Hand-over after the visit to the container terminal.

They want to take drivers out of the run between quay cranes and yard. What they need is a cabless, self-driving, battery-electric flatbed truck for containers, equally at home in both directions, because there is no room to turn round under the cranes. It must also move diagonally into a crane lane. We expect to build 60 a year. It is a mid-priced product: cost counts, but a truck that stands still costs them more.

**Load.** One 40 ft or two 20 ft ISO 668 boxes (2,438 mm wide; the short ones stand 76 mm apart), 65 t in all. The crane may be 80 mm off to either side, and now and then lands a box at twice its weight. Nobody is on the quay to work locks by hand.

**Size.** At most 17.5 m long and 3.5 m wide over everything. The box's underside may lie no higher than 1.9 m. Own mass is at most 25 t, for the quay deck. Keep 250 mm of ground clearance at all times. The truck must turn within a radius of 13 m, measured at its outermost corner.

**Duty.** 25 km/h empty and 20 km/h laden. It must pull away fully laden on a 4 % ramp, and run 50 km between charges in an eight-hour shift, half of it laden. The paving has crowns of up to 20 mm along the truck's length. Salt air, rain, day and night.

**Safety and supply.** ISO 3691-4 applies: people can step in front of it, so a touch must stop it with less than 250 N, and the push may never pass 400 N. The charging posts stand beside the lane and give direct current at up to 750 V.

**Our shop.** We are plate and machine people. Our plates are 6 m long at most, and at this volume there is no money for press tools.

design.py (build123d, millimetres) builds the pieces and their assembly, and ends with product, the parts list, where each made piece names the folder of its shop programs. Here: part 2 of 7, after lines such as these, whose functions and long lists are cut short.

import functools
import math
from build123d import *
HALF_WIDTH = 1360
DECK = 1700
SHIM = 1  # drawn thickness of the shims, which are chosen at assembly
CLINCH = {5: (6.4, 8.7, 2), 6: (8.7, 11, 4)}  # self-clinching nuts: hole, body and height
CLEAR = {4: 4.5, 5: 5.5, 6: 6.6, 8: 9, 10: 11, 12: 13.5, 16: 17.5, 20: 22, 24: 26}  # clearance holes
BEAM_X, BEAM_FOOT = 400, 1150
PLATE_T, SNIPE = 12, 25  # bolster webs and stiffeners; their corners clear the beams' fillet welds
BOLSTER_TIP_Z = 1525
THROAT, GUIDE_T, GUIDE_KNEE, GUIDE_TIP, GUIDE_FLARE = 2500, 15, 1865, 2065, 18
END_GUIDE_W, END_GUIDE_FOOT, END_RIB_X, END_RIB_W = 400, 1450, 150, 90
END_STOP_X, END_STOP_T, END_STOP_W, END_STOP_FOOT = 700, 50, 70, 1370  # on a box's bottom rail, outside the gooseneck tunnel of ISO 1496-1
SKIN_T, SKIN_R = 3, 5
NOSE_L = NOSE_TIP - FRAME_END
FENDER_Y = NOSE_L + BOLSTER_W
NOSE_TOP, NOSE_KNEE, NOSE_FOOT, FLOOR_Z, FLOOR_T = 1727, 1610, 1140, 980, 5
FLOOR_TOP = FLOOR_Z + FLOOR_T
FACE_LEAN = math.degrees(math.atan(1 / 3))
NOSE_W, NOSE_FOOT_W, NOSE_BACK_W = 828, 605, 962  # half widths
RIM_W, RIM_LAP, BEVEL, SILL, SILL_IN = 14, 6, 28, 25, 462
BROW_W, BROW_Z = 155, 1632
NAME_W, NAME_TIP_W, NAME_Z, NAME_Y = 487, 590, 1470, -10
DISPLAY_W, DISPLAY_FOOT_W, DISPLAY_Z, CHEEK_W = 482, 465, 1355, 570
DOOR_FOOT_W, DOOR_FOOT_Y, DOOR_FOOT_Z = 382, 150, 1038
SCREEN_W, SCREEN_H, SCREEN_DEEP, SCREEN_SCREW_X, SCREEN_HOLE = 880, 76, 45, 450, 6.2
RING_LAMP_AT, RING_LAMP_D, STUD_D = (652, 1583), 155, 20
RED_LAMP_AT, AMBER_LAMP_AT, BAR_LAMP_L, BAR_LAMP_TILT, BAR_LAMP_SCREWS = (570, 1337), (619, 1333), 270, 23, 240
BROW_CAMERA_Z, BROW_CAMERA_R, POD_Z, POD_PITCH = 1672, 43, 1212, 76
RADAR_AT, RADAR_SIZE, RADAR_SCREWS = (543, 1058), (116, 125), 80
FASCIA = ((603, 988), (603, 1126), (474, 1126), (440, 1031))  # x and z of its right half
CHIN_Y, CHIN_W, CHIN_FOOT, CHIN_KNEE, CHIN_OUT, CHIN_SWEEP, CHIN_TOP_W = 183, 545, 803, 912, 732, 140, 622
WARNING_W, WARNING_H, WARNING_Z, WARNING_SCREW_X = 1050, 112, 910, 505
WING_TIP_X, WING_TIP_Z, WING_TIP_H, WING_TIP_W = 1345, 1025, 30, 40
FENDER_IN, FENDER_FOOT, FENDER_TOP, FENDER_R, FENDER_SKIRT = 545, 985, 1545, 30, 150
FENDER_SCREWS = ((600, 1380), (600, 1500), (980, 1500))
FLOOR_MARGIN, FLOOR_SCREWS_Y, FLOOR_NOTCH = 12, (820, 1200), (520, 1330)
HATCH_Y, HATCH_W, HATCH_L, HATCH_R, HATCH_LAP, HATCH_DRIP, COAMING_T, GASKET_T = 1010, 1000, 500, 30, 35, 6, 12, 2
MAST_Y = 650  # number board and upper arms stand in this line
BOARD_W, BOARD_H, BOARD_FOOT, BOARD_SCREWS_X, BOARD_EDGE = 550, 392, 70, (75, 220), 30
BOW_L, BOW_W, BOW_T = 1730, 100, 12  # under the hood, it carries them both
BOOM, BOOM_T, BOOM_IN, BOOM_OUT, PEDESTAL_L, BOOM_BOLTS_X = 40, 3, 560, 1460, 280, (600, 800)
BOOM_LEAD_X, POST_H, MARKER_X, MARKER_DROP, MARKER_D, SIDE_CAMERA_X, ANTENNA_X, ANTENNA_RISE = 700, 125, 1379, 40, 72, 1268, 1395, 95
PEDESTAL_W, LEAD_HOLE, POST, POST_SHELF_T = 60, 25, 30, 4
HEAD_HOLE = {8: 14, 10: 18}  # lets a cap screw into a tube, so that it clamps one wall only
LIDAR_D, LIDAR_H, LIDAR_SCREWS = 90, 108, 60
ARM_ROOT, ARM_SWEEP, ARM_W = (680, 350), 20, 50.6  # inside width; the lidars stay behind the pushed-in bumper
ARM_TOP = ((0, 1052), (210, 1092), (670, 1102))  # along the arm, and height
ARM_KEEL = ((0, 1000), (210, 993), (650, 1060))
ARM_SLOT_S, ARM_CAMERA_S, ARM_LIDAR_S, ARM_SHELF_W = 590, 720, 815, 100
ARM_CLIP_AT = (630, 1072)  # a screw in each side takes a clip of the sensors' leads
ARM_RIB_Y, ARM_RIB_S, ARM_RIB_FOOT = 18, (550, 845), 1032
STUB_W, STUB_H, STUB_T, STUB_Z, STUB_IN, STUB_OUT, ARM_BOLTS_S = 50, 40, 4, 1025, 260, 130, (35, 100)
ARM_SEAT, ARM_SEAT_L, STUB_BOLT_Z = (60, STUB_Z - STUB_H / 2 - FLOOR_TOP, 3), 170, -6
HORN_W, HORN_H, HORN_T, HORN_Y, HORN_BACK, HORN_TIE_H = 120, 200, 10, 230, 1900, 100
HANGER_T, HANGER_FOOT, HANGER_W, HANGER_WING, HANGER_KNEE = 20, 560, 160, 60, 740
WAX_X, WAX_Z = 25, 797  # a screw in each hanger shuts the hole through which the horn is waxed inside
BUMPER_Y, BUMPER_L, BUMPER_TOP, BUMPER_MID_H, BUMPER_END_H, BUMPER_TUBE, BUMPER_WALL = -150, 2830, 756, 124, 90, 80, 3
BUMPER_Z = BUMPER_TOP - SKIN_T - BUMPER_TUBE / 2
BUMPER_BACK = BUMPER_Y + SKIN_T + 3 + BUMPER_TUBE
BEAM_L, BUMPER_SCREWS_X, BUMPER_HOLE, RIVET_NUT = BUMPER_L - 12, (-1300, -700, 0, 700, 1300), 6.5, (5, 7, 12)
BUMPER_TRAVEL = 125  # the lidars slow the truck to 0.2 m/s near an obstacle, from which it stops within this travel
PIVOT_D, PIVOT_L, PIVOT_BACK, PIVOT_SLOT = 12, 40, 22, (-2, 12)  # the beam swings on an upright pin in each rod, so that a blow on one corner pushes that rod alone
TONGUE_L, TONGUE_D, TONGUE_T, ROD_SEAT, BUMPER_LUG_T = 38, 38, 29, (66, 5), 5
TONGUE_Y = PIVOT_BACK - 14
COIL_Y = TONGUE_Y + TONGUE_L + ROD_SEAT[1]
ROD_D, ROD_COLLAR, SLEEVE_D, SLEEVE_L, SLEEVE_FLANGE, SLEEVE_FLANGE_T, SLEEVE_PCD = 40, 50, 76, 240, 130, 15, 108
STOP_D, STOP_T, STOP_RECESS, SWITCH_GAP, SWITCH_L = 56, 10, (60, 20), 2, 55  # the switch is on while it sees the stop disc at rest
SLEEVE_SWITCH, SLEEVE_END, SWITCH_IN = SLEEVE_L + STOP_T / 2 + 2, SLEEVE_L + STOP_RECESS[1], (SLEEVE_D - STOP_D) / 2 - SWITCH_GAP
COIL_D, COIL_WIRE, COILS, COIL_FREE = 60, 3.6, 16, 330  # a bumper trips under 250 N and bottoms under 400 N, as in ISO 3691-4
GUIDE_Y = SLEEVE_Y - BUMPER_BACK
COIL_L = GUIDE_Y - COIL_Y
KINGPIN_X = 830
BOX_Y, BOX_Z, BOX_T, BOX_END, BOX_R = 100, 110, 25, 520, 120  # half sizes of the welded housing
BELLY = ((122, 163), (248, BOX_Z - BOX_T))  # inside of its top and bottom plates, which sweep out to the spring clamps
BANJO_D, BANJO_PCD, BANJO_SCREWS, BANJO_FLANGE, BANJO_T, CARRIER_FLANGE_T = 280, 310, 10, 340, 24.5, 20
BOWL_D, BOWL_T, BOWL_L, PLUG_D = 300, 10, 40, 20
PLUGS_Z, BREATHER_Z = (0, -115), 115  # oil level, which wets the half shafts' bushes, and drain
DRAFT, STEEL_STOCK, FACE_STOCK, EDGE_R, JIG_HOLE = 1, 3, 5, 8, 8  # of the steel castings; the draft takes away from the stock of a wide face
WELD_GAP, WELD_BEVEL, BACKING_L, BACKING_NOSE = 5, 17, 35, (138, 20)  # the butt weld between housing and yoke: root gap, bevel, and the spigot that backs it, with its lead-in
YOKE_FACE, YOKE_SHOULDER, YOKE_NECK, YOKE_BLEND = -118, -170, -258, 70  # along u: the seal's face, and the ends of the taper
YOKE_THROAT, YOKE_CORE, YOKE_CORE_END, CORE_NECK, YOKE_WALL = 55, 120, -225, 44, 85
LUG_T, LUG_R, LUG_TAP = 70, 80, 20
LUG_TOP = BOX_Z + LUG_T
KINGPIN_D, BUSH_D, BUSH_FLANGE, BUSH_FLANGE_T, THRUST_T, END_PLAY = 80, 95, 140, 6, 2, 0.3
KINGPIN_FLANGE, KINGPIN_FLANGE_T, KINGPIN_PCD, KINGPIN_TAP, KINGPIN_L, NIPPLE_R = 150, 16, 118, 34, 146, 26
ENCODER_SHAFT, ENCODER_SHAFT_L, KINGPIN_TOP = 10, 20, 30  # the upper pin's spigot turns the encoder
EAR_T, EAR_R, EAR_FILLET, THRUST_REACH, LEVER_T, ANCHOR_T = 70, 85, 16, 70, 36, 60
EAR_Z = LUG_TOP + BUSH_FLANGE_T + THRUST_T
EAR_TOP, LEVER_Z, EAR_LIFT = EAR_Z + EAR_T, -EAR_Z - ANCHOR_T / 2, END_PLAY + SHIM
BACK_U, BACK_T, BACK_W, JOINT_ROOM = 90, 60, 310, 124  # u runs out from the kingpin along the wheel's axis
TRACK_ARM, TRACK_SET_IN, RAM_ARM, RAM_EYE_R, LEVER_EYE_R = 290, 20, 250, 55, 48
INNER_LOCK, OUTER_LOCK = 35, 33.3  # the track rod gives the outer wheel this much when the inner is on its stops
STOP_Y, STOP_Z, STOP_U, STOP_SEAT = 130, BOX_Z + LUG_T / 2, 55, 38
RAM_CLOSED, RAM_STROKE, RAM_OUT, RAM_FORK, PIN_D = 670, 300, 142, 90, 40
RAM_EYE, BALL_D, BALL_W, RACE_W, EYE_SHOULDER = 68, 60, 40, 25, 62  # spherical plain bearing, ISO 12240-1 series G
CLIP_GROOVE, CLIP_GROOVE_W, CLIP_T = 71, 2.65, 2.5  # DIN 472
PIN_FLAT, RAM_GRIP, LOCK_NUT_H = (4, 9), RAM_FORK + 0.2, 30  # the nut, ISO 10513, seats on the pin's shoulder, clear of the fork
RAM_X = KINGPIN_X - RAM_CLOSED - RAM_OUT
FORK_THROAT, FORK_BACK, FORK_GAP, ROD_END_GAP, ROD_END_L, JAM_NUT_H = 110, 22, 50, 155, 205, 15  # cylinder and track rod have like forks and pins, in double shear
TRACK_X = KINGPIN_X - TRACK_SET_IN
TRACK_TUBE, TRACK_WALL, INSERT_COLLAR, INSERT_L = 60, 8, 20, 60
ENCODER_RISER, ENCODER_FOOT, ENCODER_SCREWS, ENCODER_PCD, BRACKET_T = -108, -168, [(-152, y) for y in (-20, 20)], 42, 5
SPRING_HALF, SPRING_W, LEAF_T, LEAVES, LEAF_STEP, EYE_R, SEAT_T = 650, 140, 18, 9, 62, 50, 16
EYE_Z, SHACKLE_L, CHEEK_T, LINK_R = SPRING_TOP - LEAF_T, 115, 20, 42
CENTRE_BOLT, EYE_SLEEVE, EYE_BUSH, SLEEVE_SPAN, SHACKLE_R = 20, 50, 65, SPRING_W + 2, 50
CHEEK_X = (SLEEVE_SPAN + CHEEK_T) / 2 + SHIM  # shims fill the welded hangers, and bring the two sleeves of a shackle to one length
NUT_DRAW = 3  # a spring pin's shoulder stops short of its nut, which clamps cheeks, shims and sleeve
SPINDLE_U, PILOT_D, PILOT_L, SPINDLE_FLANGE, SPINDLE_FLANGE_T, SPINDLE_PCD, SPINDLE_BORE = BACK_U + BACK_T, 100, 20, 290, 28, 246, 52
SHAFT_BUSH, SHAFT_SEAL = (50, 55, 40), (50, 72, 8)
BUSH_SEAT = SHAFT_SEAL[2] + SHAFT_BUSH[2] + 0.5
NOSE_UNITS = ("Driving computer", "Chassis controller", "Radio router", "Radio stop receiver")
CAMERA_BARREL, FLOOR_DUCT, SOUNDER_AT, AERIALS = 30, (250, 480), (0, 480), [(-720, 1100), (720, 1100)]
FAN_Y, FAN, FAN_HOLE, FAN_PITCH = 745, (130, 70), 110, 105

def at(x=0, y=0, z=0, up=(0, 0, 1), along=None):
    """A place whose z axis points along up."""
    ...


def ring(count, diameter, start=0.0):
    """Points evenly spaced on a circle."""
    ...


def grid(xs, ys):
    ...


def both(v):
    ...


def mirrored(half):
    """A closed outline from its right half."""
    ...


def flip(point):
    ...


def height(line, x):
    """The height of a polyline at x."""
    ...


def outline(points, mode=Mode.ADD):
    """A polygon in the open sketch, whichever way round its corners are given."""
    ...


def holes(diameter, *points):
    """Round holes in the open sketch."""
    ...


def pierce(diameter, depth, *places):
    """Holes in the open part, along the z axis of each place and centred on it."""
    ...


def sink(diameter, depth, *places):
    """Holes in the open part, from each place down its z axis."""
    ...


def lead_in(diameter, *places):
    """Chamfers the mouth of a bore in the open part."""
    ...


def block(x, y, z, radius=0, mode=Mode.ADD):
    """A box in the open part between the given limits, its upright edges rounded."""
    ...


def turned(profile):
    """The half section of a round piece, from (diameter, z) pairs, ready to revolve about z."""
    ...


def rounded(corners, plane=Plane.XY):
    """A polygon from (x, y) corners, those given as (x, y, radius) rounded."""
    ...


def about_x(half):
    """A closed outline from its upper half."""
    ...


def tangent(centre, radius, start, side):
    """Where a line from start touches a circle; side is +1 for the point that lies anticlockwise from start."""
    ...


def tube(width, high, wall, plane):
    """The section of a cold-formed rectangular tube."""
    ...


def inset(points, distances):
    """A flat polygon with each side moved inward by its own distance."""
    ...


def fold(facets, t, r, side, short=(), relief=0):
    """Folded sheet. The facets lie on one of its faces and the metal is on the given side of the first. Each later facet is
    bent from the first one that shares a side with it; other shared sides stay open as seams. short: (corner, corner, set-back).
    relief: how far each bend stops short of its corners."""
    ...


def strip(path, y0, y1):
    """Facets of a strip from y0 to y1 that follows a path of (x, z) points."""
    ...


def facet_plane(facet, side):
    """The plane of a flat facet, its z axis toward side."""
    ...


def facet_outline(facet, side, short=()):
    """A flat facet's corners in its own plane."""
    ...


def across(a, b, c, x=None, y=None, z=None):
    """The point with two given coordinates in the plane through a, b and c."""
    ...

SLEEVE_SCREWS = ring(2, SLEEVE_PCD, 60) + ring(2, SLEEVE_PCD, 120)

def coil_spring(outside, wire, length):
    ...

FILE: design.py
def make_horn():
    """Reaches from under a beam's end to the chin, and carries nose and bumper."""
    with BuildPart() as horn:
        extrude(tube(HORN_W, HORN_H, HORN_T, Plane.XZ), HORN_Y - HORN_BACK)
        sink(10, 2 * HORN_T, *[(0, y - HORN_Y, HORN_H / 2) for y in FLOOR_SCREWS_Y])
    return horn.part


def make_horn_gusset():
    with BuildPart() as plate:
        with BuildSketch(Plane.YZ):
            foot = FLOOR_Z - HORN_H + 40
            outline([(FLOOR_NOTCH[1] + 20, foot), (HORN_BACK - 20, foot), (HORN_BACK + 100, BEAM_FOOT), (NOSE_L + 40, BEAM_FOOT), (FLOOR_NOTCH[1] + 20, FLOOR_Z - 20)])
        extrude(amount=PLATE_T / 2, both=True)
    return plate.part


def make_horn_tie():
    with BuildPart() as tie:
        extrude(tube(HORN_W, HORN_TIE_H, HORN_T, Plane.YZ), BEAM_X - HORN_W / 2, both=True)
    return tie.part


def make_bumper_hanger():
    x, top = HANGER_W / 2, FLOOR_Z - 5
    with BuildPart() as plate:
        with BuildSketch(Plane.XZ):
            outline([(-x, HANGER_FOOT), (x, HANGER_FOOT), (x, HANGER_KNEE - 80), (x + HANGER_WING, HANGER_KNEE), (x + HANGER_WING, CHIN_FOOT + 20), (x, top), (-x, top)])
            holes(SLEEVE_D + 1, (0, BUMPER_Z))
            holes(12, *[(a, BUMPER_Z + b) for a, b in SLEEVE_SCREWS])
            holes(10, (WAX_X, WAX_Z))
        extrude(amount=HANGER_T / 2, both=True)
    return plate.part


# ================================================================ nose: corners of the skin, on its inner face
def on_face(x, z, depth=0.0):
    """The point at height z that lies depth behind the leaning face."""
    lean = math.radians(FACE_LEAN)
    return (x, (NOSE_TOP - z) * math.tan(lean) + depth / math.cos(lean), z)


FACE_OUT = (0, -math.cos(math.radians(FACE_LEAN)), -math.sin(math.radians(FACE_LEAN)))
PANEL_DEPTH = BEVEL - SKIN_T


def on_panel(x, z, tilt=0.0, depth=PANEL_DEPTH):
    """A place on the lamp panel's front."""
    return at(*on_face(x, z, depth), up=FACE_OUT, along=(1, 0, 0)) * Rot(0, 0, tilt)


TOP_FRONT, TOP_BACK = on_face(NOSE_W, NOSE_TOP), (NOSE_BACK_W, NOSE_L - 2, DECK - SKIN_T)
KNEE_BACK = (*TOP_BACK[:2], BOLSTER_TIP_Z)
KNEE_FRONT = across(TOP_FRONT, TOP_BACK, KNEE_BACK, y=on_face(0, NOSE_KNEE)[1], z=NOSE_KNEE)
FOOT_FRONT = on_face(NOSE_FOOT_W, NOSE_FOOT)
FOOT_BACK = across(KNEE_FRONT, KNEE_BACK, FOOT_FRONT, y=FENDER_Y - 2, z=NOSE_FOOT)
FLANK_NOTCH_Z = 1385
SKIRT_BACK = (*FOOT_BACK[:2], FLOOR_TOP)
SKIRT_FRONT = across(FOOT_FRONT, FOOT_BACK, SKIRT_BACK, y=on_face(0, FLOOR_TOP, 0)[1], z=FLOOR_TOP)
ROOF_SLOPE = math.degrees(math.atan2(TOP_FRONT[2] - TOP_BACK[2], TOP_BACK[1]))
ROOF = Pos(0, 0, NOSE_TOP) * Rot(-ROOF_SLOPE, 0, 0) * Pos(0, 0, SKIN_T)  # on top of the hood
FACE = [Vector(p) for p in mirrored([FOOT_FRONT, KNEE_FRONT, TOP_FRONT])]
RIM_IN, BEVEL_TOP = ([tuple(p) for p in inset(FACE, [w] * 5 + [0])] for w in (RIM_W, RIM_W - RIM_LAP))
PANEL_EDGE = [tuple(p - Vector(FACE_OUT) * BEVEL) for p in inset(FACE, [RIM_W - RIM_LAP + BEVEL] * 5 + [0])]
NAME_TOP, NAME_TIP = on_face(NAME_W, BROW_Z - 4, PANEL_DEPTH), (NAME_TIP_W, NAME_Y, NAME_Z)
CHEEK_TOP = on_face(CHEEK_W, NAME_Z, PANEL_DEPTH)
DOOR_TOP, DOOR_KNEE, DOOR_FOOT = (DISPLAY_W, NAME_Y, NAME_Z), (DISPLAY_FOOT_W, 0, DISPLAY_Z), (DOOR_FOOT_W, DOOR_FOOT_Y, DOOR_FOOT_Z)
CHEEK_FOOT = across(DOOR_KNEE, DOOR_FOOT, CHEEK_TOP, y=on_face(0, DOOR_FOOT_Z, PANEL_DEPTH)[1], z=DOOR_FOOT_Z)
CHIN_CORNER = (CHIN_OUT, CHIN_Y + CHIN_SWEEP)
CHIN_TOP = (CHIN_TOP_W, height(((CHIN_W, CHIN_Y), CHIN_CORNER), CHIN_TOP_W), FLOOR_Z)
WING_KNEE, WING_FOOT, WING_TIP = (*CHIN_CORNER, CHIN_KNEE), (*CHIN_CORNER, CHIN_FOOT), (WING_TIP_X, FENDER_Y - 8, WING_TIP_Z)
WING_RIDGE = across(CHIN_TOP, WING_KNEE, WING_TIP, x=WING_TIP_X - WING_TIP_W, y=WING_TIP[1])
WING_ROOT = (FOOT_BACK[0] + FLOOR_MARGIN, WING_TIP[1], FLOOR_Z)
HATCH_SCREWS = [((HATCH_W + HATCH_LAP) * i / 6, (HATCH_L + HATCH_LAP) * (j / 3 - 0.5)) for i in range(-3, 4) for j in range(4) if abs(i) == 3 or j in (0, 3)]
FAN_SCREWS = grid(both(FAN_PITCH / 2), both(FAN_PITCH / 2))
BOARD_SCREWS = [(x, MAST_Y + BOARD_FOOT / 2 - 20) for s in BOARD_SCREWS_X for x in both(s)]
BOOM_SCREWS = [(x, MAST_Y) for s in BOOM_BOLTS_X for x in both(s)]
BAR_LAMPS = {"red": RED_LAMP_AT, "amber": AMBER_LAMP_AT}


def bar_lamp_places(colour):
    x, z = BAR_LAMPS[colour]
    return [on_panel(s * x, z, -s * BAR_LAMP_TILT) for s in both(1)]


def between(a, b, z):
    """A place on the middle of the facet that runs from side a down to side b, at height z."""
    down = (Vector(0, b[1], b[2]) - Vector(0, a[1], a[2])).normalized()
    return at(0, height(((b[2], b[1]), (a[2], a[1])), z), z, up=Vector(1, 0, 0).cross(-down), along=(1, 0, 0))


SCREEN_SEAT = between(DOOR_TOP, DOOR_KNEE, (NAME_Z + DISPLAY_Z) / 2)
POD_SEAT = between(DOOR_KNEE, DOOR_FOOT, POD_Z) * Pos(0, 0, SKIN_T)
POD_HOLES = [(0, y) for y in (POD_PITCH, 0, -POD_PITCH)]
ARMS = [at(s * ARM_ROOT[0], ARM_ROOT[1], 0, along=(s * math.cos(math.radians(ARM_SWEEP)), -math.sin(math.radians(ARM_SWEEP)), 0)) for s in (1, -1)]


def make_nose_hood():
    band = [TOP_FRONT, TOP_BACK, KNEE_BACK, KNEE_FRONT]
    with BuildPart() as hood:
        add(fold([mirrored([TOP_FRONT, TOP_BACK]), band, [flip(p) for p in band]], SKIN_T, SKIN_R, (0, 0, 1)))
        with BuildSketch(Plane(ROOF)):
            with Locations((0, HATCH_Y)):
                RectangleRounded(HATCH_W, HATCH_L, HATCH_R)
            with Locations((0, NOSE_L)):
                RectangleRounded(END_GUIDE_W + 10, 2 * (GUIDE_T + END_RIB_W + 5), 5)
                with GridLocations(2 * END_STOP_X, 0, 2, 1):
                    RectangleRounded(END_STOP_T + 10, 2 * (END_STOP_W + 5), 5)
            with Locations(*AERIALS):
                Circle((STUD_D + 1) / 2)
            with Locations(*BOOM_SCREWS, *BOARD_SCREWS):
                Circle(CLEAR[10] / 2)
            with Locations(*grid(both(BOOM_LEAD_X), [MAST_Y])):
                Circle((LEAD_HOLE + 1) / 2)
        extrude(amount=-SKIN_T, mode=Mode.SUBTRACT)
    return hood.part


def make_roof_bow():
    with BuildPart() as bow:
        with BuildSketch():
            Rectangle(BOW_L, BOW_W)
            holes(10, *[(x, y - MAST_Y) for x, y in BOOM_SCREWS + BOARD_SCREWS])
            holes(LEAD_HOLE + 1, *grid(both(BOOM_LEAD_X), [0]))
        extrude(amount=BOW_T)
    return bow.part


def make_nose_flank_right():
    notch = [across(KNEE_FRONT, KNEE_BACK, FOOT_FRONT, y=y, z=FLANK_NOTCH_Z) for y in (KNEE_BACK[1], FOOT_BACK[1])]
    with BuildPart() as flank:
        add(fold([[KNEE_FRONT, KNEE_BACK, *notch, FOOT_BACK, FOOT_FRONT], [FOOT_FRONT, FOOT_BACK, SKIRT_BACK, SKIRT_FRONT]], SKIN_T, SKIN_R, (1, 0, 0)))
        skirt = facet_plane([FOOT_FRONT, FOOT_BACK, SKIRT_BACK], (1, 0, 0))
        through = skirt.to_local_coords(Axis((ARMS[0] * Pos(0, 0, STUB_Z)).position, Plane(ARMS[0]).x_dir).intersect(skirt))
        with BuildSketch(skirt):
            with Locations((through.X, through.Y)):
                RectangleRounded(STUB_W + 16, STUB_H + 6, 4)
        extrude(amount=SKIN_T, mode=Mode.SUBTRACT)
    return flank.part


def make_nose_flank_left():
    with BuildPart() as flank:
        add(mirror(make_nose_flank_right(), Plane.YZ, mode=Mode.PRIVATE))
    return flank.part


RIM_SEAT = on_panel(0, NOSE_TOP, depth=0)


def make_nose_rim():
    """The narrow frame round both lamp recesses, with the brow between them."""
    flat = lambda p: tuple(Plane(RIM_SEAT).to_local_coords(Vector(p)))[:2]
    foot, knee, top = [flat(p) for p in RIM_IN[:3]]
    sill = foot[1] + SILL
    half = [(SILL_IN, foot[1]), flat(FOOT_FRONT), flat(KNEE_FRONT), flat(TOP_FRONT)]
    inner = [(SILL_IN + 12, sill), (height(((foot[1], foot[0]), (knee[1], knee[0])), sill), sill), knee, top, (BROW_W, top[1]), flat(on_face(BROW_W, BROW_Z))]
    with BuildPart() as rim:
        with BuildSketch():
            outline([*mirrored(half), *[flip(p) for p in inner], *inner[::-1]])
            holes(CAMERA_BARREL + 1, flat(on_face(0, BROW_CAMERA_Z)))
        extrude(amount=SKIN_T)
    return rim.part


BROW_SEAT = on_panel(0, BROW_CAMERA_Z, depth=0) * Pos(0, 0, SKIN_T)
BROW_H = (NOSE_TOP - BROW_Z) / math.cos(math.radians(FACE_LEAN))


def make_lamp_panel():
    """The recessed face, its top and sides turned forward to the rim."""
    step = on_face(PANEL_EDGE[0][0], PANEL_EDGE[0][2] - 10, BEVEL)
    lower = [on_face(NOSE_FOOT_W + 2, FLOOR_TOP + 1, BEVEL), (NOSE_FOOT_W + 2, *step[1:]), step]
    bevels = [[PANEL_EDGE[k], PANEL_EDGE[k + 1], BEVEL_TOP[k + 1], BEVEL_TOP[k]] for k in range(5)]
    with BuildPart() as panel:
        add(fold([mirrored([*lower, *PANEL_EDGE[:3]]), *bevels], SKIN_T, SKIN_R, FACE_OUT, [(*bevel[2:], SKIN_T) for bevel in bevels], 3))
        pierce(STUD_D + 1, 12, *[on_panel(x, RING_LAMP_AT[1]) for x in both(RING_LAMP_AT[0])])
        for place in bar_lamp_places("red") + bar_lamp_places("amber"):
            pierce(CLINCH[5][0], 12, *[place * Pos(0, y) for y in both(BAR_LAMP_SCREWS / 2)])
            pierce(12, 12, place)
        for x in both(RADAR_AT[0]):
            pierce(CLEAR[6], 12, *[on_panel(x, RADAR_AT[1]) * Pos(s, 0) for s in both(RADAR_SCREWS / 2)])
            pierce(16, 12, on_panel(x, RADAR_AT[1]))
        with BuildSketch(Plane(on_panel(0, 1340))):
            RectangleRounded(700, 420, 30)  # the way to display and sensors
        extrude(amount=-SKIN_T, mode=Mode.SUBTRACT)
        pierce(CAMERA_BARREL + 1, 5 * SKIN_T, BROW_SEAT * Pos(0, 0, -BEVEL - 1.5))
    return panel.part


NAME_FACET, NAME_OUT = mirrored([NAME_TOP, NAME_TIP]), (0, -1, 0)
NAME_END, NAME_END_OUT = [NAME_TOP, NAME_TIP, CHEEK_TOP], (1, 0, 0)
SOFFIT, SOFFIT_IN = [DOOR_TOP, NAME_TIP, CHEEK_TOP], (0, 0, 1)
TEMPLE, CHEEK = [DOOR_TOP, DOOR_KNEE, CHEEK_TOP], [DOOR_KNEE, DOOR_FOOT, CHEEK_FOOT, CHEEK_TOP]


def make_name_panel():
    with BuildPart() as panel:
        with BuildSketch():
            outline(facet_outline(NAME_FACET, NAME_OUT, [(NAME_TOP, flip(NAME_TOP), 0.1)]))
        extrude(amount=SKIN_T)
    return panel.part


def make_name_panel_end():
    with BuildPart() as plate:
        with BuildSketch():
            outline(facet_outline(NAME_END, NAME_END_OUT, [(NAME_TOP, CHEEK_TOP, 1.1)]))
        extrude(amount=SKIN_T)
    return plate.part


def make_name_panel_soffit():
    with BuildPart() as plate:
        with BuildSketch():
            outline(facet_outline(SOFFIT, SOFFIT_IN, [(DOOR_TOP, NAME_TIP, 1.4), (NAME_TIP, CHEEK_TOP, 1.8), (DOOR_TOP, CHEEK_TOP, 0.3)]))
        extrude(amount=SKIN_T)
    return plate.part


def make_brow_side():
    """Closes a lamp recess beside the brow."""
    with BuildPart() as plate:
        with BuildSketch(Plane.YZ):
            outline([(-BROW_H, 0), (-RIM_W - 0.5, 0), (RIM_LAP - RIM_W - BEVEL - 2, -PANEL_DEPTH + 0.5), (RIM_LAP - RIM_W - BEVEL - 4, -PANEL_DEPTH), (-BROW_H + 8, -PANEL_DEPTH), (-BROW_H + 8, -8), (-BROW_H, -4)])
        extrude(amount=SKIN_T / 2, both=True)
    return plate.part


def make_centre_panel():
    """Display face, sloping centre face and the return under it."""
    with BuildPart() as panel:
        add(fold([mirrored([DOOR_KNEE, DOOR_FOOT]), mirrored([DOOR_TOP, DOOR_KNEE]), mirrored([DOOR_FOOT, CHEEK_FOOT])], SKIN_T, SKIN_R, (0, -1, 0), [(CHEEK_FOOT, flip(CHEEK_FOOT), 0.05), (DOOR_FOOT, CHEEK_FOOT, 0.7), (flip(DOOR_FOOT), flip(CHEEK_FOOT), 0.7)]))
        with BuildSketch(Plane(SCREEN_SEAT)):
            RectangleRounded(SCREEN_W - 29, SCREEN_H - 9, 4)
            with Locations(*grid(both(SCREEN_SCREW_X), [0])):
                Circle(CLINCH[5][0] / 2)
        extrude(amount=SKIN_T, mode=Mode.SUBTRACT)
        pierce(STUD_D + 1, 12, *[POD_SEAT * Pos(p) for p in POD_HOLES])
    return panel.part


def make_nose_cheek_right():
    with BuildPart() as cheek:
        add(fold([CHEEK, TEMPLE], SKIN_T, SKIN_R, (1, 0, 0), [(CHEEK_FOOT, CHEEK_TOP, 0.05), (DOOR_FOOT, CHEEK_FOOT, 3), (DOOR_KNEE, DOOR_FOOT, 0.1), (DOOR_TOP, DOOR_KNEE, 0.1)]))
    return cheek.part


def make_nose_cheek_left():
    with BuildPart() as cheek:
        add(mirror(make_nose_cheek_right(), Plane.YZ, mode=Mode.PRIVATE))
    return cheek.part


def make_sensor_strip():
    """The dark plate behind the three sensors of the centre panel."""
    with BuildPart() as plate:
        with BuildSketch():
            SlotOverall(2 * POD_PITCH + 76, 66, rotation=90)
            holes(STUD_D + 1, *POD_HOLES)
        extrude(amount=SKIN_T)
    return plate.part


FASCIA_SEAT = on_panel(0, RADAR_AT[1])


def make_radar_fascia():
    """The dark plate under the centre panel; the two radars clamp its ends."""
    with BuildPart() as plate:
        with BuildSketch():
            outline(mirrored([(x, (z - RADAR_AT[1]) / math.cos(math.radians(FACE_LEAN))) for x, z in FASCIA]))
            with Locations(*grid(both(RADAR_AT[0]), [0])):
                holes(16, (0, 0))
                holes(CLEAR[6], *grid(both(RADAR_SCREWS / 2), [0]))
        extrude(amount=SKIN_T)
    return plate.part


def make_nose_floor():
    with BuildPart() as floor:
        with BuildSketch():
            outline(mirrored([(CHIN_W, CHIN_Y), CHIN_TOP[:2], WING_ROOT[:2], (FLOOR_NOTCH[0], WING_ROOT[1]), FLOOR_NOTCH]))
            holes(CLEAR[10], *grid(both(BEAM_X), FLOOR_SCREWS_Y))
            holes(CLEAR[10], *[p for name in NOSE_UNITS for p in unit_screws(name)])
            holes(20, *grid(both(FLOOR_DUCT[0]), FLOOR_DUCT[1:]))
            holes(STUD_D + 1, SOUNDER_AT)
            with Locations((0, FAN_Y)):
                holes(FAN_HOLE, (0, 0))
                holes(CLEAR[5], *FAN_SCREWS)
        extrude(amount=FLOOR_T)
    return floor.part


def make_chin():
    upper, lower = (CHIN_W, CHIN_Y, FLOOR_Z), (CHIN_W, CHIN_Y, CHIN_FOOT)
    corner = [upper, lower, WING_FOOT, WING_KNEE, CHIN_TOP]
    with BuildPart() as chin:
        add(fold([mirrored([upper, lower]), corner, [flip(p) for p in corner]], SKIN_T, SKIN_R, (0, -1, 0)))
        pierce(CLINCH[5][0], 12, *[at(x, CHIN_Y, z, (0, 1, 0)) for x, z in WARNING_SCREWS])
    return chin.part


WARNING_SCREWS = grid(both(WARNING_SCREW_X), (WARNING_Z - 35, WARNING_Z + 35))


def make_warning_plate():
    with BuildPart() as plate:
        with BuildSketch(Plane.XZ):
            RectangleRounded(WARNING_W, WARNING_H, 5)
            holes(CLEAR[5], *[(x, z - WARNING_Z) for x, z in WARNING_SCREWS])
        extrude(amount=SKIN_T)
    return plate.part


def make_wing_right():
    """The long fairing from the chin out to the foot of the shoulder panel."""
    lower = (*WING_TIP[:2], WING_TIP_Z - WING_TIP_H)
    with BuildPart() as wing:
        add(fold([[CHIN_TOP, WING_KNEE, WING_TIP, WING_RIDGE], [WING_KNEE, WING_FOOT, lower, WING_TIP], [CHIN_TOP, WING_RIDGE, WING_ROOT]], SKIN_T, SKIN_R, (0, 0, 1), [(CHIN_TOP, WING_ROOT, 0.6), (WING_KNEE, WING_FOOT, 0.15), (CHIN_TOP, WING_KNEE, 0.05)]))
    return wing.part


def make_wing_left():
    with BuildPart() as wing:
        add(mirror(make_wing_right(), Plane.YZ, mode=Mode.PRIVATE))
    return wing.part


def make_shoulder_panel_right():
    """Stands between bolster and tyre, and wraps round the truck's side; y = 0 lies on the bolster's back."""
    x = HALF_WIDTH - 5
    with BuildPart() as panel:
        add(fold([[(FENDER_IN, 0, FENDER_FOOT), (x, 0, FENDER_FOOT), (x, 0, FENDER_TOP), (FENDER_IN, 0, FENDER_TOP)],
                  [(x, 0, FENDER_FOOT), (x, 0, FENDER_TOP), (x, 2 * FENDER_SKIRT, FENDER_TOP), (x, FENDER_SKIRT, FENDER_TOP - 200), (x, FENDER_SKIRT - 40, FENDER_FOOT)]], SKIN_T, FENDER_R, (0, 1, 0)))
        pierce(CLEAR[10], 12, *[at(a, 0, z, (0, 1, 0)) for a, z in FENDER_SCREWS])
    return panel.part


def make_shoulder_panel_left():
    with BuildPart() as panel:
        add(mirror(make_shoulder_panel_right(), Plane.YZ, mode=Mode.PRIVATE))
    return panel.part

def hatch_frame(hole):
    with BuildSketch() as frame:
        RectangleRounded(HATCH_W + 2 * HATCH_LAP, HATCH_L + 2 * HATCH_LAP, 12)
        RectangleRounded(HATCH_W, HATCH_L, HATCH_R, mode=Mode.SUBTRACT)
        holes(hole, *HATCH_SCREWS)
    return frame.sketch


def make_hatch_coaming():
    """Welded tight all round, it keeps the water on the hood from the opening."""
    with BuildPart() as coaming:
        extrude(hatch_frame(6), COAMING_T)
    return coaming.part


def make_hatch_gasket():
    with BuildPart() as gasket:
        extrude(hatch_frame(CLEAR[8]), GASKET_T)
    return gasket.part


def make_nose_hatch():
    with BuildPart() as hatch:
        with BuildSketch():
            RectangleRounded(HATCH_W + 2 * (HATCH_LAP + HATCH_DRIP), HATCH_L + 2 * (HATCH_LAP + HATCH_DRIP), 18)
            holes(CLEAR[6] + 1, *HATCH_SCREWS)
        extrude(amount=SKIN_T)
    return hatch.part


def make_number_board():
    """Stands on a foot that is folded back; its upright edges are turned back too."""
    x = BOARD_W / 2
    with BuildPart() as board:
        add(fold([[(-x, 0, 0), (x, 0, 0), (x, 0, BOARD_H), (-x, 0, BOARD_H)], [(-x, 0, 0), (x, 0, 0), (x - 10, BOARD_FOOT, 0), (10 - x, BOARD_FOOT, 0)],
                  *[[(s, 0, 0), (s, 0, BOARD_H), (s, BOARD_EDGE, BOARD_H), (s, BOARD_EDGE, 10)] for s in both(x)]], SKIN_T, SKIN_R, (0, 1, 0)))
        pierce(CLEAR[10], 12, *[(a, BOARD_FOOT / 2) for a, _ in BOARD_SCREWS])
    return board.part


# ---------------------------------------------------------------- sensor arms
def make_arm_stub():
    """Comes out through the nose's skirt; the lower arm slips over it."""
    with BuildPart() as stub:
        extrude(tube(STUB_W, STUB_H, STUB_T, Plane.YZ.offset(-STUB_IN)), STUB_IN + STUB_OUT)
        pierce(CLEAR[8], 2 * STUB_W, *[at(s, 0, STUB_BOLT_Z, (0, 1, 0)) for s in ARM_BOLTS_S])
    return stub.part


def make_arm_seat():
    """Packs the stub up off the floor."""
    with BuildPart() as seat:
        extrude(tube(*ARM_SEAT, Plane.YZ), ARM_SEAT_L / 2, both=True)
    return seat.part


def make_arm_side():
    keel = [*ARM_KEEL, (ARM_TOP[-1][0], ARM_KEEL[-1][1])]
    with BuildPart() as plate:
        with BuildSketch(Plane.XZ):
            outline([*[(s, z + 0.05) for s, z in keel], *[(s, z - 0.05) for s, z in ARM_TOP[::-1]]])
            holes(CLEAR[8], *[(s, STUB_Z + STUB_BOLT_Z) for s in ARM_BOLTS_S])
            holes(5, ARM_CLIP_AT)
        extrude(amount=SKIN_T / 2, both=True)
    return plate.part


def make_arm_back():
    with BuildPart() as plate:
        add(fold(strip(ARM_TOP, *both(ARM_W / 2 + SKIN_T)), SKIN_T, SKIN_R, (0, 0, 1)))
    return plate.part


ARM_SHELF_Z = ARM_KEEL[-1][1]
ARM_SLOT = Pos(ARM_SLOT_S, 0, height(ARM_KEEL, ARM_SLOT_S)) * Rot(0, -math.degrees(math.atan2(ARM_KEEL[2][1] - ARM_KEEL[1][1], ARM_KEEL[2][0] - ARM_KEEL[1][0])), 0)


def make_arm_keel():
    """The arm's underside, which runs on as the shelf for camera and lidar."""
    s, y, w, end = ARM_KEEL[-1][0], ARM_W / 2 + SKIN_T, ARM_SHELF_W / 2, ARM_LIDAR_S + LIDAR_D / 2 + 5
    half = [(s, y), (s + 45, w), (end - 25, w), (end, w - 25)]
    with BuildPart() as plate:
        add(fold([*strip(ARM_KEEL, -y, y), [(a, b, ARM_SHELF_Z) for a, b in (*half, *[(a, -b) for a, b in half[::-1]])]], SKIN_T, SKIN_R, (0, 0, -1)))
        pierce(CLEAR[8], 12, (ARM_CAMERA_S, 0, ARM_SHELF_Z))
        pierce(16, 12, (ARM_LIDAR_S, 0, ARM_SHELF_Z))
        with BuildSketch(Plane(ARM_SLOT)):
            SlotOverall(70, 16)  # the lidar's lead leaves here
        extrude(amount=2 * SKIN_T, both=True, mode=Mode.SUBTRACT)
        pierce(CLEAR[6], 12, *[(ARM_LIDAR_S, b, ARM_SHELF_Z) for b in both(LIDAR_SCREWS / 2)])
    return plate.part


def make_arm_rib():
    """Two of them carry the shelf from below."""
    (start, end), (knee, top) = ARM_RIB_S, ARM_KEEL[-1]
    under = lambda s: (s, height(ARM_KEEL, s) - SKIN_T / math.cos(math.atan2(top - ARM_KEEL[1][1], knee - ARM_KEEL[1][0])))
    with BuildPart() as rib:
        with BuildSketch(Plane.XZ):
            outline([under(start), under(knee - 5), (knee + 5, top - SKIN_T), (end, top - SKIN_T), (end, top - SKIN_T - 8), (knee + 20, ARM_RIB_FOOT), (start, ARM_RIB_FOOT)])
        extrude(amount=SKIN_T / 2, both=True)
    return rib.part


BOOM_Z = 1.5 * BOOM  # the upper arm's middle above the hood


def make_boom_pedestal():
    with BuildPart() as pedestal:
        extrude(tube(PEDESTAL_W, BOOM, BOOM_T, Plane.YZ.offset(BOOM_IN)), PEDESTAL_L)
        pierce(CLEAR[10], 2 * BOOM, *[(x, 0) for x in BOOM_BOLTS_X])
        pierce(HEAD_HOLE[10], 3 * BOOM_T, *[(x, 0, BOOM / 2) for x in BOOM_BOLTS_X])
        pierce(LEAD_HOLE, 2 * BOOM, (BOOM_LEAD_X, 0))
    return pedestal.part


def make_boom():
    """The upper sensor arm; leads come up through its underside and leave by its open end."""
    with BuildPart() as boom:
        extrude(tube(BOOM, BOOM, BOOM_T, Plane.YZ.offset(BOOM_IN)), BOOM_OUT - BOOM_IN)
        pierce(HEAD_HOLE[10], 2 * BOOM, *[(x, 0) for x in BOOM_BOLTS_X])
        pierce(CLEAR[8], 2 * BOOM, (SIDE_CAMERA_X, 0), (ANTENNA_X, 0))
        pierce(HEAD_HOLE[8], 3 * BOOM_T, (SIDE_CAMERA_X, 0, -BOOM / 2), (ANTENNA_X, 0, -BOOM / 2))
        pierce(LEAD_HOLE, 3 * BOOM_T, (BOOM_LEAD_X, 0, -BOOM / 2))
    return boom.part


def make_lidar_post():
    with BuildPart() as post:
        extrude(tube(POST, POST, BOOM_T, Plane.XY), POST_H)
    return post.part


LIDAR_REACH = 8 + LIDAR_D / 2 + 4


def make_lidar_shelf():
    """x = 0 lies on the post."""
    with BuildPart() as shelf:
        add(fold(strip([(0, 90), (0, 0), (LIDAR_REACH + LIDAR_D / 2, 0)], *both(LIDAR_D / 2)), POST_SHELF_T, SKIN_R, (1, 0, 0)))
        pierce(CLEAR[6], 12, *[(LIDAR_REACH, y) for y in both(LIDAR_SCREWS / 2)])
    return shelf.part


def make_marker_tab():
    with BuildPart() as tab:
        with BuildSketch(Plane.XZ):
            with Locations((0, -MARKER_DROP / 2 - 5)):
                RectangleRounded(50, MARKER_DROP + 30, 10)
            holes(STUD_D + 1, (0, -MARKER_DROP))
        extrude(amount=SKIN_T)
    return tab.part


MAST_PROFILE, MAST_TAP = [(23, 0), (24, 0.5), (24, ANTENNA_RISE), (13, ANTENNA_RISE), (13, ANTENNA_RISE + 3), (16, ANTENNA_RISE + 3), (16, ANTENNA_RISE + 15), (14, ANTENNA_RISE + 16)], 22


def make_antenna_mast():
    with BuildPart() as mast:
        revolve(turned([(0, 0), *MAST_PROFILE, (0, MAST_PROFILE[-1][1])]), Axis.Z)
        sink(8, MAST_TAP, at(up=(0, 0, -1)))
    return mast.part


# ---------------------------------------------------------------- bumper
def make_bumper_beam():
    with BuildPart() as beam:
        extrude(tube(BUMPER_TUBE, BUMPER_TUBE, BUMPER_WALL, Plane.YZ), BEAM_L / 2, both=True)
        sink(RIVET_NUT[1], 2 * BUMPER_WALL, *[(x, 0, BUMPER_TUBE / 2) for x in BUMPER_SCREWS_X])
    return beam.part


def make_bumper_face():
    """Deepest in the middle; y = 0 is its front and z = 0 its top."""
    x = BUMPER_L / 2
    with BuildPart() as face:
        add(fold([mirrored([(x, 0, 0), (x, 0, -BUMPER_END_H), (BEAM_X, 0, -BUMPER_MID_H)]), mirrored([(x, 0, 0), (x, BUMPER_BACK - BUMPER_Y - 6, 0)])], SKIN_T, SKIN_R, (0, 1, 0)))
        pierce(BUMPER_HOLE, 12, *[(a, BUMPER_BACK - BUMPER_Y - BUMPER_TUBE / 2) for a in BUMPER_SCREWS_X])
    return face.part


ROD_L = GUIDE_Y + SLEEVE_L
ROD_SHOULDER = GUIDE_Y - BUMPER_TRAVEL
ROD_FRONT = [(TONGUE_D - 4, TONGUE_Y), (TONGUE_D, TONGUE_Y + 2), (TONGUE_D, TONGUE_Y + TONGUE_L), (ROD_SEAT[0], TONGUE_Y + TONGUE_L)]
ROD_PROFILE = [(ROD_SEAT[0], COIL_Y), (ROD_COLLAR, COIL_Y), (ROD_COLLAR, ROD_SHOULDER), (ROD_D - 0.1, ROD_SHOULDER), (ROD_D - 0.1, ROD_L - 2), (ROD_D - 3, ROD_L)]
ROD_TAP = 36


def make_bumper_rod():
    """Its tongue lies between two lugs of the beam, and its collar seats the spring."""
    with BuildPart() as rod:
        revolve(turned([(0, TONGUE_Y), *ROD_FRONT, *ROD_PROFILE, (0, ROD_L)]), Axis.Z)
        for side in both(1):
            block(both(TONGUE_D), sorted((side * TONGUE_T / 2, side * TONGUE_D)), (TONGUE_Y, TONGUE_Y + TONGUE_L - 1), mode=Mode.SUBTRACT)
        pierce(PIVOT_D + 0.1, TONGUE_D, at(z=PIVOT_BACK, up=(0, 1, 0)))
        sink(16, ROD_TAP, at(z=ROD_L))
    return rod.part


def make_bumper_lug():
    """The pin, on the origin, runs outward in the slot as the beam swings."""
    (near, far), land = PIVOT_SLOT, PIVOT_D + 3
    with BuildPart() as lug:
        with BuildSketch():
            add(rounded([(near - 2 * land, -PIVOT_BACK), (far + 2 * land, -PIVOT_BACK), (far + land, land, land), (near - land, land, land)]))
            with Locations(((near + far) / 2, 0)):
                SlotCenterToCenter(far - near, PIVOT_D + 0.3, mode=Mode.SUBTRACT)
        extrude(amount=BUMPER_LUG_T / 2, both=True)
    return lug.part


def make_bumper_pivot():
    with BuildPart() as screw:
        revolve(turned([(0, -PIVOT_L - 16), (10, -PIVOT_L - 16), (10, -PIVOT_L), (PIVOT_D, -PIVOT_L), (PIVOT_D, 0), (18, 0), (18, 8), (0, 8)]), Axis.Z)
        hexagon(6, 3, 8, Mode.SUBTRACT)
    return screw.part


SLEEVE_OUTSIDE = [(SLEEVE_FLANGE - 2, 0), (SLEEVE_FLANGE, 1), (SLEEVE_FLANGE, SLEEVE_FLANGE_T), (SLEEVE_D, SLEEVE_FLANGE_T), (SLEEVE_D, SLEEVE_END - 1), (SLEEVE_D - 2, SLEEVE_END)]
SLEEVE_INSIDE = [(45, 0), (44, 0.5), (44, 40), (42, 40), (42, SLEEVE_L - 40), (44, SLEEVE_L - 40), (44, SLEEVE_L - 0.5), (45, SLEEVE_L), (STOP_RECESS[0], SLEEVE_L), (STOP_RECESS[0], SLEEVE_END)]


def make_bumper_guide():
    with BuildPart() as sleeve:
        revolve(turned(SLEEVE_OUTSIDE + SLEEVE_INSIDE[::-1]), Axis.Z)
        pierce(CLEAR[12], 4 * SLEEVE_FLANGE_T, *SLEEVE_SCREWS)
        sink(12, 2 * SWITCH_IN, at(0, -SLEEVE_D / 2, SLEEVE_SWITCH, (0, -1, 0)))
    return sleeve.part


def make_bumper_spring():
    return coil_spring(COIL_D, COIL_WIRE, COIL_L)


def make_bumper_stop():
    with BuildPart() as disc:
        with BuildSketch():
            Circle(STOP_D / 2)
            holes(16.5, (0, 0))
        extrude(amount=STOP_T)
    return disc.part


# ================================================================ axle housing
BELLY_LINE = [(-BOX_END, BELLY[1][1]), *[flip(p) for p in BELLY[::-1]], *BELLY, (BOX_END, BELLY[1][1])]


def housing_side(opening):
    with BuildSketch(Plane.XZ) as side:
        outline([*BELLY_LINE, *[(x, -z) for x, z in BELLY_LINE[::-1]]])
        for (x, _), radius in zip(BELLY, (BOX_R, BOX_R + BOX_T)):
            fillet(side.vertices().filter_by(lambda v: abs(abs(v.X) - x) < 0.01), radius)
        holes(opening, (0, 0))
    return side.sketch


def make_housing_front():
    with BuildPart() as plate:
        extrude(housing_side(BANJO_D + 10), BOX_T / 2, both=True)
    return plate.part


BANJO_HOLES = ring(BANJO_SCREWS, BANJO_PCD)


def make_banjo_ring():
    """The final drive's seat; it is faced, bored and tapped on the welded housing, true to the yokes' bores."""
    with BuildPart() as seat:
        with BuildSketch():
            Circle(BANJO_FLANGE / 2)
            holes(BANJO_D, (0, 0))
            holes(12, *BANJO_HOLES)
        extrude(amount=BANJO_T)
        lead_in(BANJO_D, (0, 0, BANJO_T))
    return seat.part


def make_housing_back():
    with BuildPart() as plate:
        extrude(housing_side(BANJO_D), BOX_T / 2, both=True)
    return plate.part


def make_housing_chord():
    """The housing's top or bottom, bent over the crown wheel."""
    with BuildPart() as plate:
        add(fold(strip(BELLY_LINE, -BOX_Y, BOX_Y), BOX_T, BOX_R, (0, 0, 1)))
    return plate.part


def make_housing_bowl():
    with BuildPart() as bowl:
        with BuildSketch():
            Circle(BOWL_D / 2)
            holes(BOWL_D - 2 * BOWL_T, (0, 0))
        extrude(amount=BOWL_L)
    return bowl.part


def make_bowl_cap():
    with BuildPart() as cap:
        with BuildSketch():
            Circle(BOWL_D / 2 - 5)
            holes(PLUG_D, *grid([0], (*PLUGS_Z, BREATHER_Z)))
        extrude(amount=PLATE_T)
    return cap.part


def make_banjo_cover():
    """Closes the idle axle where the others have their final drive."""
    with BuildPart() as cover:
        with BuildSketch():
            Circle(BANJO_FLANGE / 2)
            holes(CLEAR[12], *BANJO_HOLES)
        extrude(amount=CARRIER_FLANGE_T)
    return cover.part


def lock_face(s):
    """A point of the face that the stop screw meets at full lock."""
    a = math.radians(INNER_LOCK)
    return (STOP_U * math.cos(a) - s * math.sin(a), STOP_U * math.sin(a) + s * math.cos(a))


WELD_ROOT, YOKE_END = BOX_END - KINGPIN_X + WELD_GAP, BOX_END - KINGPIN_X - BACKING_L
BACKING = (2 * (BOX_Y - BOX_T) - 0.2, 2 * (BOX_Z - BOX_T) - 0.2)
YOKE_HOLLOW = [(0, YOKE_END - 60), (YOKE_CORE, YOKE_END - 60), (YOKE_CORE, YOKE_CORE_END), (CORE_NECK, YOKE_CORE_END + 38), (CORE_NECK, YOKE_FACE + 50), (0, YOKE_FACE + 50)]
ANCHOR_JIG_HOLES, ANCHOR_STEP = [(0, 100), (0, RAM_ARM - BOX_Y - 15)], 65  # for the milling and welding fixtures; where the thinner eye begins
LUG_JIG_HOLES = about_x([(-70, 105), (-45, 120)])  # in the horns, clear of the load's way


def drafted(corners):
    """An outline in the parting y = 0, drawn out both ways with its draft."""
    with BuildPart() as body:
        extrude(rounded(corners, Plane.XZ), BACK_W / 2 + 10)
        draft(faces().sort_by(Axis.Y)[1:-1], Plane.XZ, DRAFT)
        mirror(about=Plane.XZ)
    return body.part


def yoke_casting():
    """Parted at y = 0. Two lugs grow out of the housing's own section; the horns on their flanks are the steering stops."""
    top, backing, root = LUG_TOP + FACE_STOCK, BACKING[1] / 2 + STEEL_STOCK, WELD_ROOT + 2
    side = [(YOKE_END, backing), (root, backing, 4), (WELD_ROOT + WELD_BEVEL, BOX_Z + 1), (YOKE_NECK, BOX_Z + 1, YOKE_BLEND), (YOKE_SHOULDER, top, 20), (LUG_R + 10, top), (LUG_R + 10, BOX_Z),
            (YOKE_FACE + STEEL_STOCK, BOX_Z, YOKE_THROAT)]
    inner, outer, cheek = lock_face(STOP_Y - 25), lock_face(STOP_Y + 24), BACKING[0] / 2 + STEEL_STOCK
    plan = [(YOKE_END - 10, cheek), (root, cheek, 4), (WELD_ROOT + WELD_BEVEL, BOX_Y), (YOKE_FACE + 8, BOX_Y, 40), (outer[0] - 25, outer[1] - 12, 20), (*outer, 4), (*inner, EDGE_R), (0, 0)]
    with BuildPart() as yoke:
        add(drafted(about_x(side)))
        with BuildSketch():
            add(rounded(about_x(plan)))
            Circle(LUG_R)
            fillet(vertices().filter_by(lambda v: abs(math.hypot(v.X, v.Y) - LUG_R) < 0.01 and v.X < 0), EDGE_R)
        extrude(amount=top + 1, both=True, mode=Mode.INTERSECT)
    return yoke.part


def yoke_core():
    """Along the half shaft, with its prints."""
    with BuildPart() as core:
        revolve(rounded([(u, d / 2, *([EDGE_R] if k in (2, 3) else [])) for k, (d, u) in enumerate(YOKE_HOLLOW)]), Axis.X)
    return core.part


def make_axle_yoke():
    """Butt-welded to an end of the housing; the seats of kingpin bushes, shaft bush and seal are then bored in line."""
    mouth = at(YOKE_FACE, up=(1, 0, 0))
    with BuildPart() as yoke:
        add(yoke_casting())
        add(yoke_core(), mode=Mode.SUBTRACT)
        with BuildSketch(Plane.YZ.offset(WELD_ROOT)):
            Rectangle(BACK_W, BACK_W)
            Rectangle(*BACKING, mode=Mode.SUBTRACT)
        extrude(amount=YOKE_END - WELD_ROOT, mode=Mode.SUBTRACT)
        for way in both(1):
            block((YOKE_NECK, 2 * LUG_R), both(BACK_W), sorted((way * LUG_TOP, way * EAR_TOP)), mode=Mode.SUBTRACT)
            block((YOKE_END, YOKE_END + BACKING_NOSE[1]), sorted((way * BACKING_NOSE[0] / 2, way * BOX_Y)), both(BOX_Z), mode=Mode.SUBTRACT)
        pierce(BUSH_D, 2 * LUG_TOP, Pos())
        pierce(JIG_HOLE, 2 * LUG_TOP, *LUG_JIG_HOLES)
        lead_in(BUSH_D, *[at(z=way * LUG_TOP, up=(0, 0, way)) for way in both(1)])
        pierce(PILOT_D, 2 * STEEL_STOCK, mouth * Pos(0, 0, STEEL_STOCK))
        sink(SPINDLE_BORE, YOKE_WALL, mouth)
        sink(SHAFT_BUSH[1], BUSH_SEAT, mouth)
        sink(SHAFT_SEAL[1], SHAFT_SEAL[2], mouth)
        lead_in(SHAFT_SEAL[1], mouth)
        sink(8, LUG_TAP, *[(u, y, LUG_TOP) for u, y in ENCODER_SCREWS])
    return yoke.part


EYE_SEAT, EYE_RISE = RAM_EYE - 0.02, 0.7  # M7; a cast lever thickens this much across the eye
CLIP_Z = -RACE_W / 2 - CLIP_GROOVE_W


def bearing_eye(x, y, z):
    """Bores an eye of the open part for a spherical bearing, which goes in from below between a shoulder and a circlip."""
    pierce(EYE_SHOULDER, ANCHOR_T, (x, y, z))
    sink(EYE_SEAT, LEVER_T, (x, y, z + RACE_W / 2))
    sink(CLIP_GROOVE, CLIP_GROOVE_W, (x, y, z - RACE_W / 2))


def anchor_blank():
    with BuildPart() as arm:
        with BuildSketch():
            outline([(-RAM_X - 105, RAM_ARM + 80), (-RAM_X - 105, RAM_ARM - BOX_Y), (-RAM_EYE_R, 40), (-RAM_EYE_R, 0), (RAM_EYE_R, 0), (RAM_EYE_R, RAM_ARM + 80)])
            Circle(RAM_EYE_R)
            holes(CLEAR[8], *ANCHOR_JIG_HOLES)
        extrude(amount=ANCHOR_T / 2, both=True)
    return arm.part


def make_ram_anchor():
    """Its eye is bored after welding, together with the yokes."""
    with BuildPart() as arm:
        add(anchor_blank())
        for way in both(1):
            block(both(RAM_ARM), (-RAM_ARM, ANCHOR_STEP), sorted((way * LEVER_T / 2, way * ANCHOR_T)), mode=Mode.SUBTRACT)
        bearing_eye(0, 0, 0)
        lead_in(EYE_SEAT, at(z=-LEVER_T / 2, up=(0, 0, -1)))
    return arm.part


def make_spring_seat():
    with BuildPart() as seat:
        with BuildSketch():
            Rectangle(SPRING_W, 2 * BOX_Y - 30)
            holes(CENTRE_BOLT + 0.5, (0, 0))  # takes the spring's centre bolt
        extrude(amount=SEAT_T)
    return seat.part


BUSH_OUTSIDE = [(BUSH_D - 2, 0), (BUSH_D + 0.09, 3), (BUSH_D + 0.09, LUG_T), (BUSH_FLANGE, LUG_T), (BUSH_FLANGE, LUG_T + BUSH_FLANGE_T)]
BUSH_INSIDE = [(KINGPIN_D + 0.14, 0), (KINGPIN_D + 0.14, LUG_T + BUSH_FLANGE_T - 1), (KINGPIN_D + 2.14, LUG_T + BUSH_FLANGE_T)]  # the press takes up half of this play


def make_kingpin_bush():
    """Its flange is the thrust bearing, and runs on a hardened washer."""
    with BuildPart() as bush:
        revolve(turned(BUSH_OUTSIDE + BUSH_INSIDE[::-1]), Axis.Z)
    return bush.part


# ================================================================ knuckle and steering
KINGPIN_PROFILE = [(KINGPIN_D - 4, -KINGPIN_L), (KINGPIN_D - 0.02, 3 - KINGPIN_L), (KINGPIN_D - 0.02, 0), (KINGPIN_FLANGE, 0), (KINGPIN_FLANGE, KINGPIN_FLANGE_T - 1), (KINGPIN_FLANGE - 2, KINGPIN_FLANGE_T),
                   (ENCODER_SHAFT, KINGPIN_FLANGE_T), (ENCODER_SHAFT, KINGPIN_TOP - 0.5), (ENCODER_SHAFT - 1, KINGPIN_TOP)]
KINGPIN_SCREWS = ring(4, KINGPIN_PCD, 45)
GREASE_Z, GREASE_WAY, GREASE_DEEP, GREASE_PORT, NIPPLE_TAP = -84, 9, 104, 5, 12


def make_kingpin():
    with BuildPart() as pin:
        revolve(turned([(0, -KINGPIN_L), *KINGPIN_PROFILE, (0, KINGPIN_TOP)]), Axis.Z)
        pierce(CLEAR[16], 4 * KINGPIN_FLANGE_T, *KINGPIN_SCREWS)
        sink(GREASE_WAY, GREASE_DEEP, (0, NIPPLE_R, KINGPIN_FLANGE_T))
        sink(10, NIPPLE_TAP, (0, NIPPLE_R, KINGPIN_FLANGE_T))
        sink(GREASE_PORT, KINGPIN_D / 2 - NIPPLE_R, at(0, KINGPIN_D / 2, GREASE_Z, (0, 1, 0)))
    return pin.part


TRACK_EYE_AT, RAM_EYE_AT = (-TRACK_SET_IN, TRACK_ARM), (0, -RAM_ARM)
KNUCKLE_EYES = {"right": (TRACK_EYE_AT, RAM_EYE_AT), "left": ((-TRACK_SET_IN, -TRACK_ARM),)}
SPINDLE_SCREWS, STOP_SCREWS = ring(8, SPINDLE_PCD, 22.5), {hand: grid(both(STOP_Z), [way * STOP_Y]) for hand, way in (("right", 1), ("left", -1))}


def knuckle_lever(x, y):
    """Reaches from the lower ear to an eye, and thins by its draft."""
    way = math.copysign(1, y)
    inner, outer = (10 - EAR_R, 0), (BACK_U + 20, way * (BACK_W / 2 - 15))
    thick = lambda reach: LEVER_T / 2 + (abs(y) - reach) * math.tan(math.radians(DRAFT))
    with BuildPart() as lever:
        with BuildSketch(Plane.XY.offset(LEVER_Z)):
            outline([inner, tangent((x, y), LEVER_EYE_R, inner, -way), tangent((x, y), LEVER_EYE_R, outer, way), outer, (outer[0], 0)])
            with Locations((x, y)):
                Circle(LEVER_EYE_R)
        extrude(amount=ANCHOR_T / 2, both=True)
        with BuildSketch(Plane.YZ):
            outline([(way * reach, LEVER_Z + z) for reach, z in about_x([(reach, thick(reach)) for reach in (0, abs(y) + 2 * LEVER_EYE_R)])])
        extrude(amount=BACK_W, both=True, mode=Mode.INTERSECT)
    return lever.part


def knuckle_casting(hand):
    """Back, ears and levers in one, parted at y = 0. The thrust faces stand proud of the fillets, so that the cutter leaves no notch in them."""
    face, inside, top, pad, root = SPINDLE_U + FACE_STOCK, BACK_U - FACE_STOCK, EAR_TOP + FACE_STOCK, EAR_Z - STEEL_STOCK - 1, EAR_Z + 2
    side = [(face, top, 4 * EAR_FILLET), (-EAR_R - 10, top), (-EAR_R - 10, pad), (inside - 28, pad, EDGE_R), (inside - 20, root, EDGE_R), (inside, root, EAR_FILLET)]
    corner = (BACK_U - 2 * EDGE_R, BACK_W / 2)
    with BuildPart() as knuckle:
        add(drafted(about_x(side)))
        with BuildSketch():
            add(rounded(about_x([tangent((0, 0), EAR_R, corner, 1), (*corner, 30), (face + 10, BACK_W / 2)])))
            Circle(EAR_R)
        extrude(amount=top + 1, both=True, mode=Mode.INTERSECT)
        for eye in KNUCKLE_EYES[hand]:
            body, lever = knuckle.part, knuckle_lever(*eye)
            add(lever)
            fillet(new_edges(body, lever, combined=knuckle.part), 5)
    return knuckle.part


def steering_knuckle(hand):
    """The kingpins are screwed to the outside of its ears, and the spindle to its back."""
    back = Rot(0, 90, 0) * Pos(0, 0, SPINDLE_U)
    with BuildPart() as knuckle:
        add(knuckle_casting(hand))
        block((-BACK_W, SPINDLE_U), both(2 * TRACK_ARM), both(EAR_TOP), mode=Mode.INTERSECT)
        block((-BACK_W, THRUST_REACH), both(BACK_W), (-EAR_Z, EAR_Z + EAR_LIFT), mode=Mode.SUBTRACT)
        pierce(KINGPIN_D, 2 * EAR_TOP, Pos())
        pierce(JIG_HOLE, 2 * EAR_TOP, *KINGPIN_SCREWS)
        for way in both(1):
            seat = at(z=way * EAR_TOP, up=(0, 0, way))
            lead_in(KINGPIN_D, seat)
            sink(16, KINGPIN_TAP, *[seat * Pos(p) for p in KINGPIN_SCREWS])
        sink(PILOT_D, BACK_T + 2 * STEEL_STOCK, back)
        lead_in(PILOT_D, back)
        sink(20, BACK_T + 2 * STEEL_STOCK, *[back * Pos(p) for p in SPINDLE_SCREWS + STOP_SCREWS[hand]])
        sink(STOP_SEAT, 2 * STEEL_STOCK, *[back * Pos(*p, -BACK_T) for p in STOP_SCREWS[hand]])
        sink(JOINT_ROOM, 2 * STEEL_STOCK, back * Pos(0, 0, -BACK_T))  # clears the drive shaft's fork
        for x, y in KNUCKLE_EYES[hand]:
            bearing_eye(x, y, LEVER_Z)
            lead_in(EYE_SEAT, at(x, y, LEVER_Z - LEVER_T / 2 - EYE_RISE, (0, 0, -1)))
    return knuckle.part


def make_knuckle_right():
    return steering_knuckle("right")


def make_knuckle_left():
    return steering_knuckle("left")


def pin_profile(diameter, grip, head, thread, nut):
    """A headed pin, its head on z = 0; three full turns of its thread stand out of the lock nut."""
    tip = -grip - nut - 10
    return [(thread - 5, tip), (thread, tip + 2.5), (thread, -grip - 6), (thread - 5, -grip - 6), (thread - 5, -grip), (diameter - 2, -grip), (diameter, 1 - grip), (diameter, 0), (head, 0), (head, 11), (head - 2, 12)]


SPRING_GRIP = 2 * CHEEK_X + CHEEK_T
SPRING_PIN, RAM_PIN = pin_profile(PIN_D - 0.05, SPRING_GRIP - NUT_DRAW, 58, 30, LOCK_NUT_H + 2 * SHIM), pin_profile(PIN_D - 0.05, RAM_GRIP, 58, 30, LOCK_NUT_H)


def headed_pin(profile):
    with BuildPart() as pin:
        revolve(turned([(0, profile[0][1]), *profile, (0, profile[-1][1])]), Axis.Z)
        for side in both(1):  # spanner flats
            block(sorted((side * (profile[-2][0] / 2 - PIN_FLAT[0]), side * 40)), both(40), (profile[-1][1] - PIN_FLAT[1], 13), mode=Mode.SUBTRACT)
    return pin.part


def make_spring_pin():
    return headed_pin(SPRING_PIN)


def make_ram_pin():
    return headed_pin(RAM_PIN)


TRACK_TUBE_END = TRACK_X - ROD_END_GAP - INSERT_COLLAR


def make_track_rod():
    with BuildPart() as rod:
        with BuildSketch(Plane.YZ):
            Circle(TRACK_TUBE / 2)
            holes(TRACK_TUBE - 2 * TRACK_WALL, (0, 0))
        extrude(amount=TRACK_TUBE_END, both=True)
    return rod.part
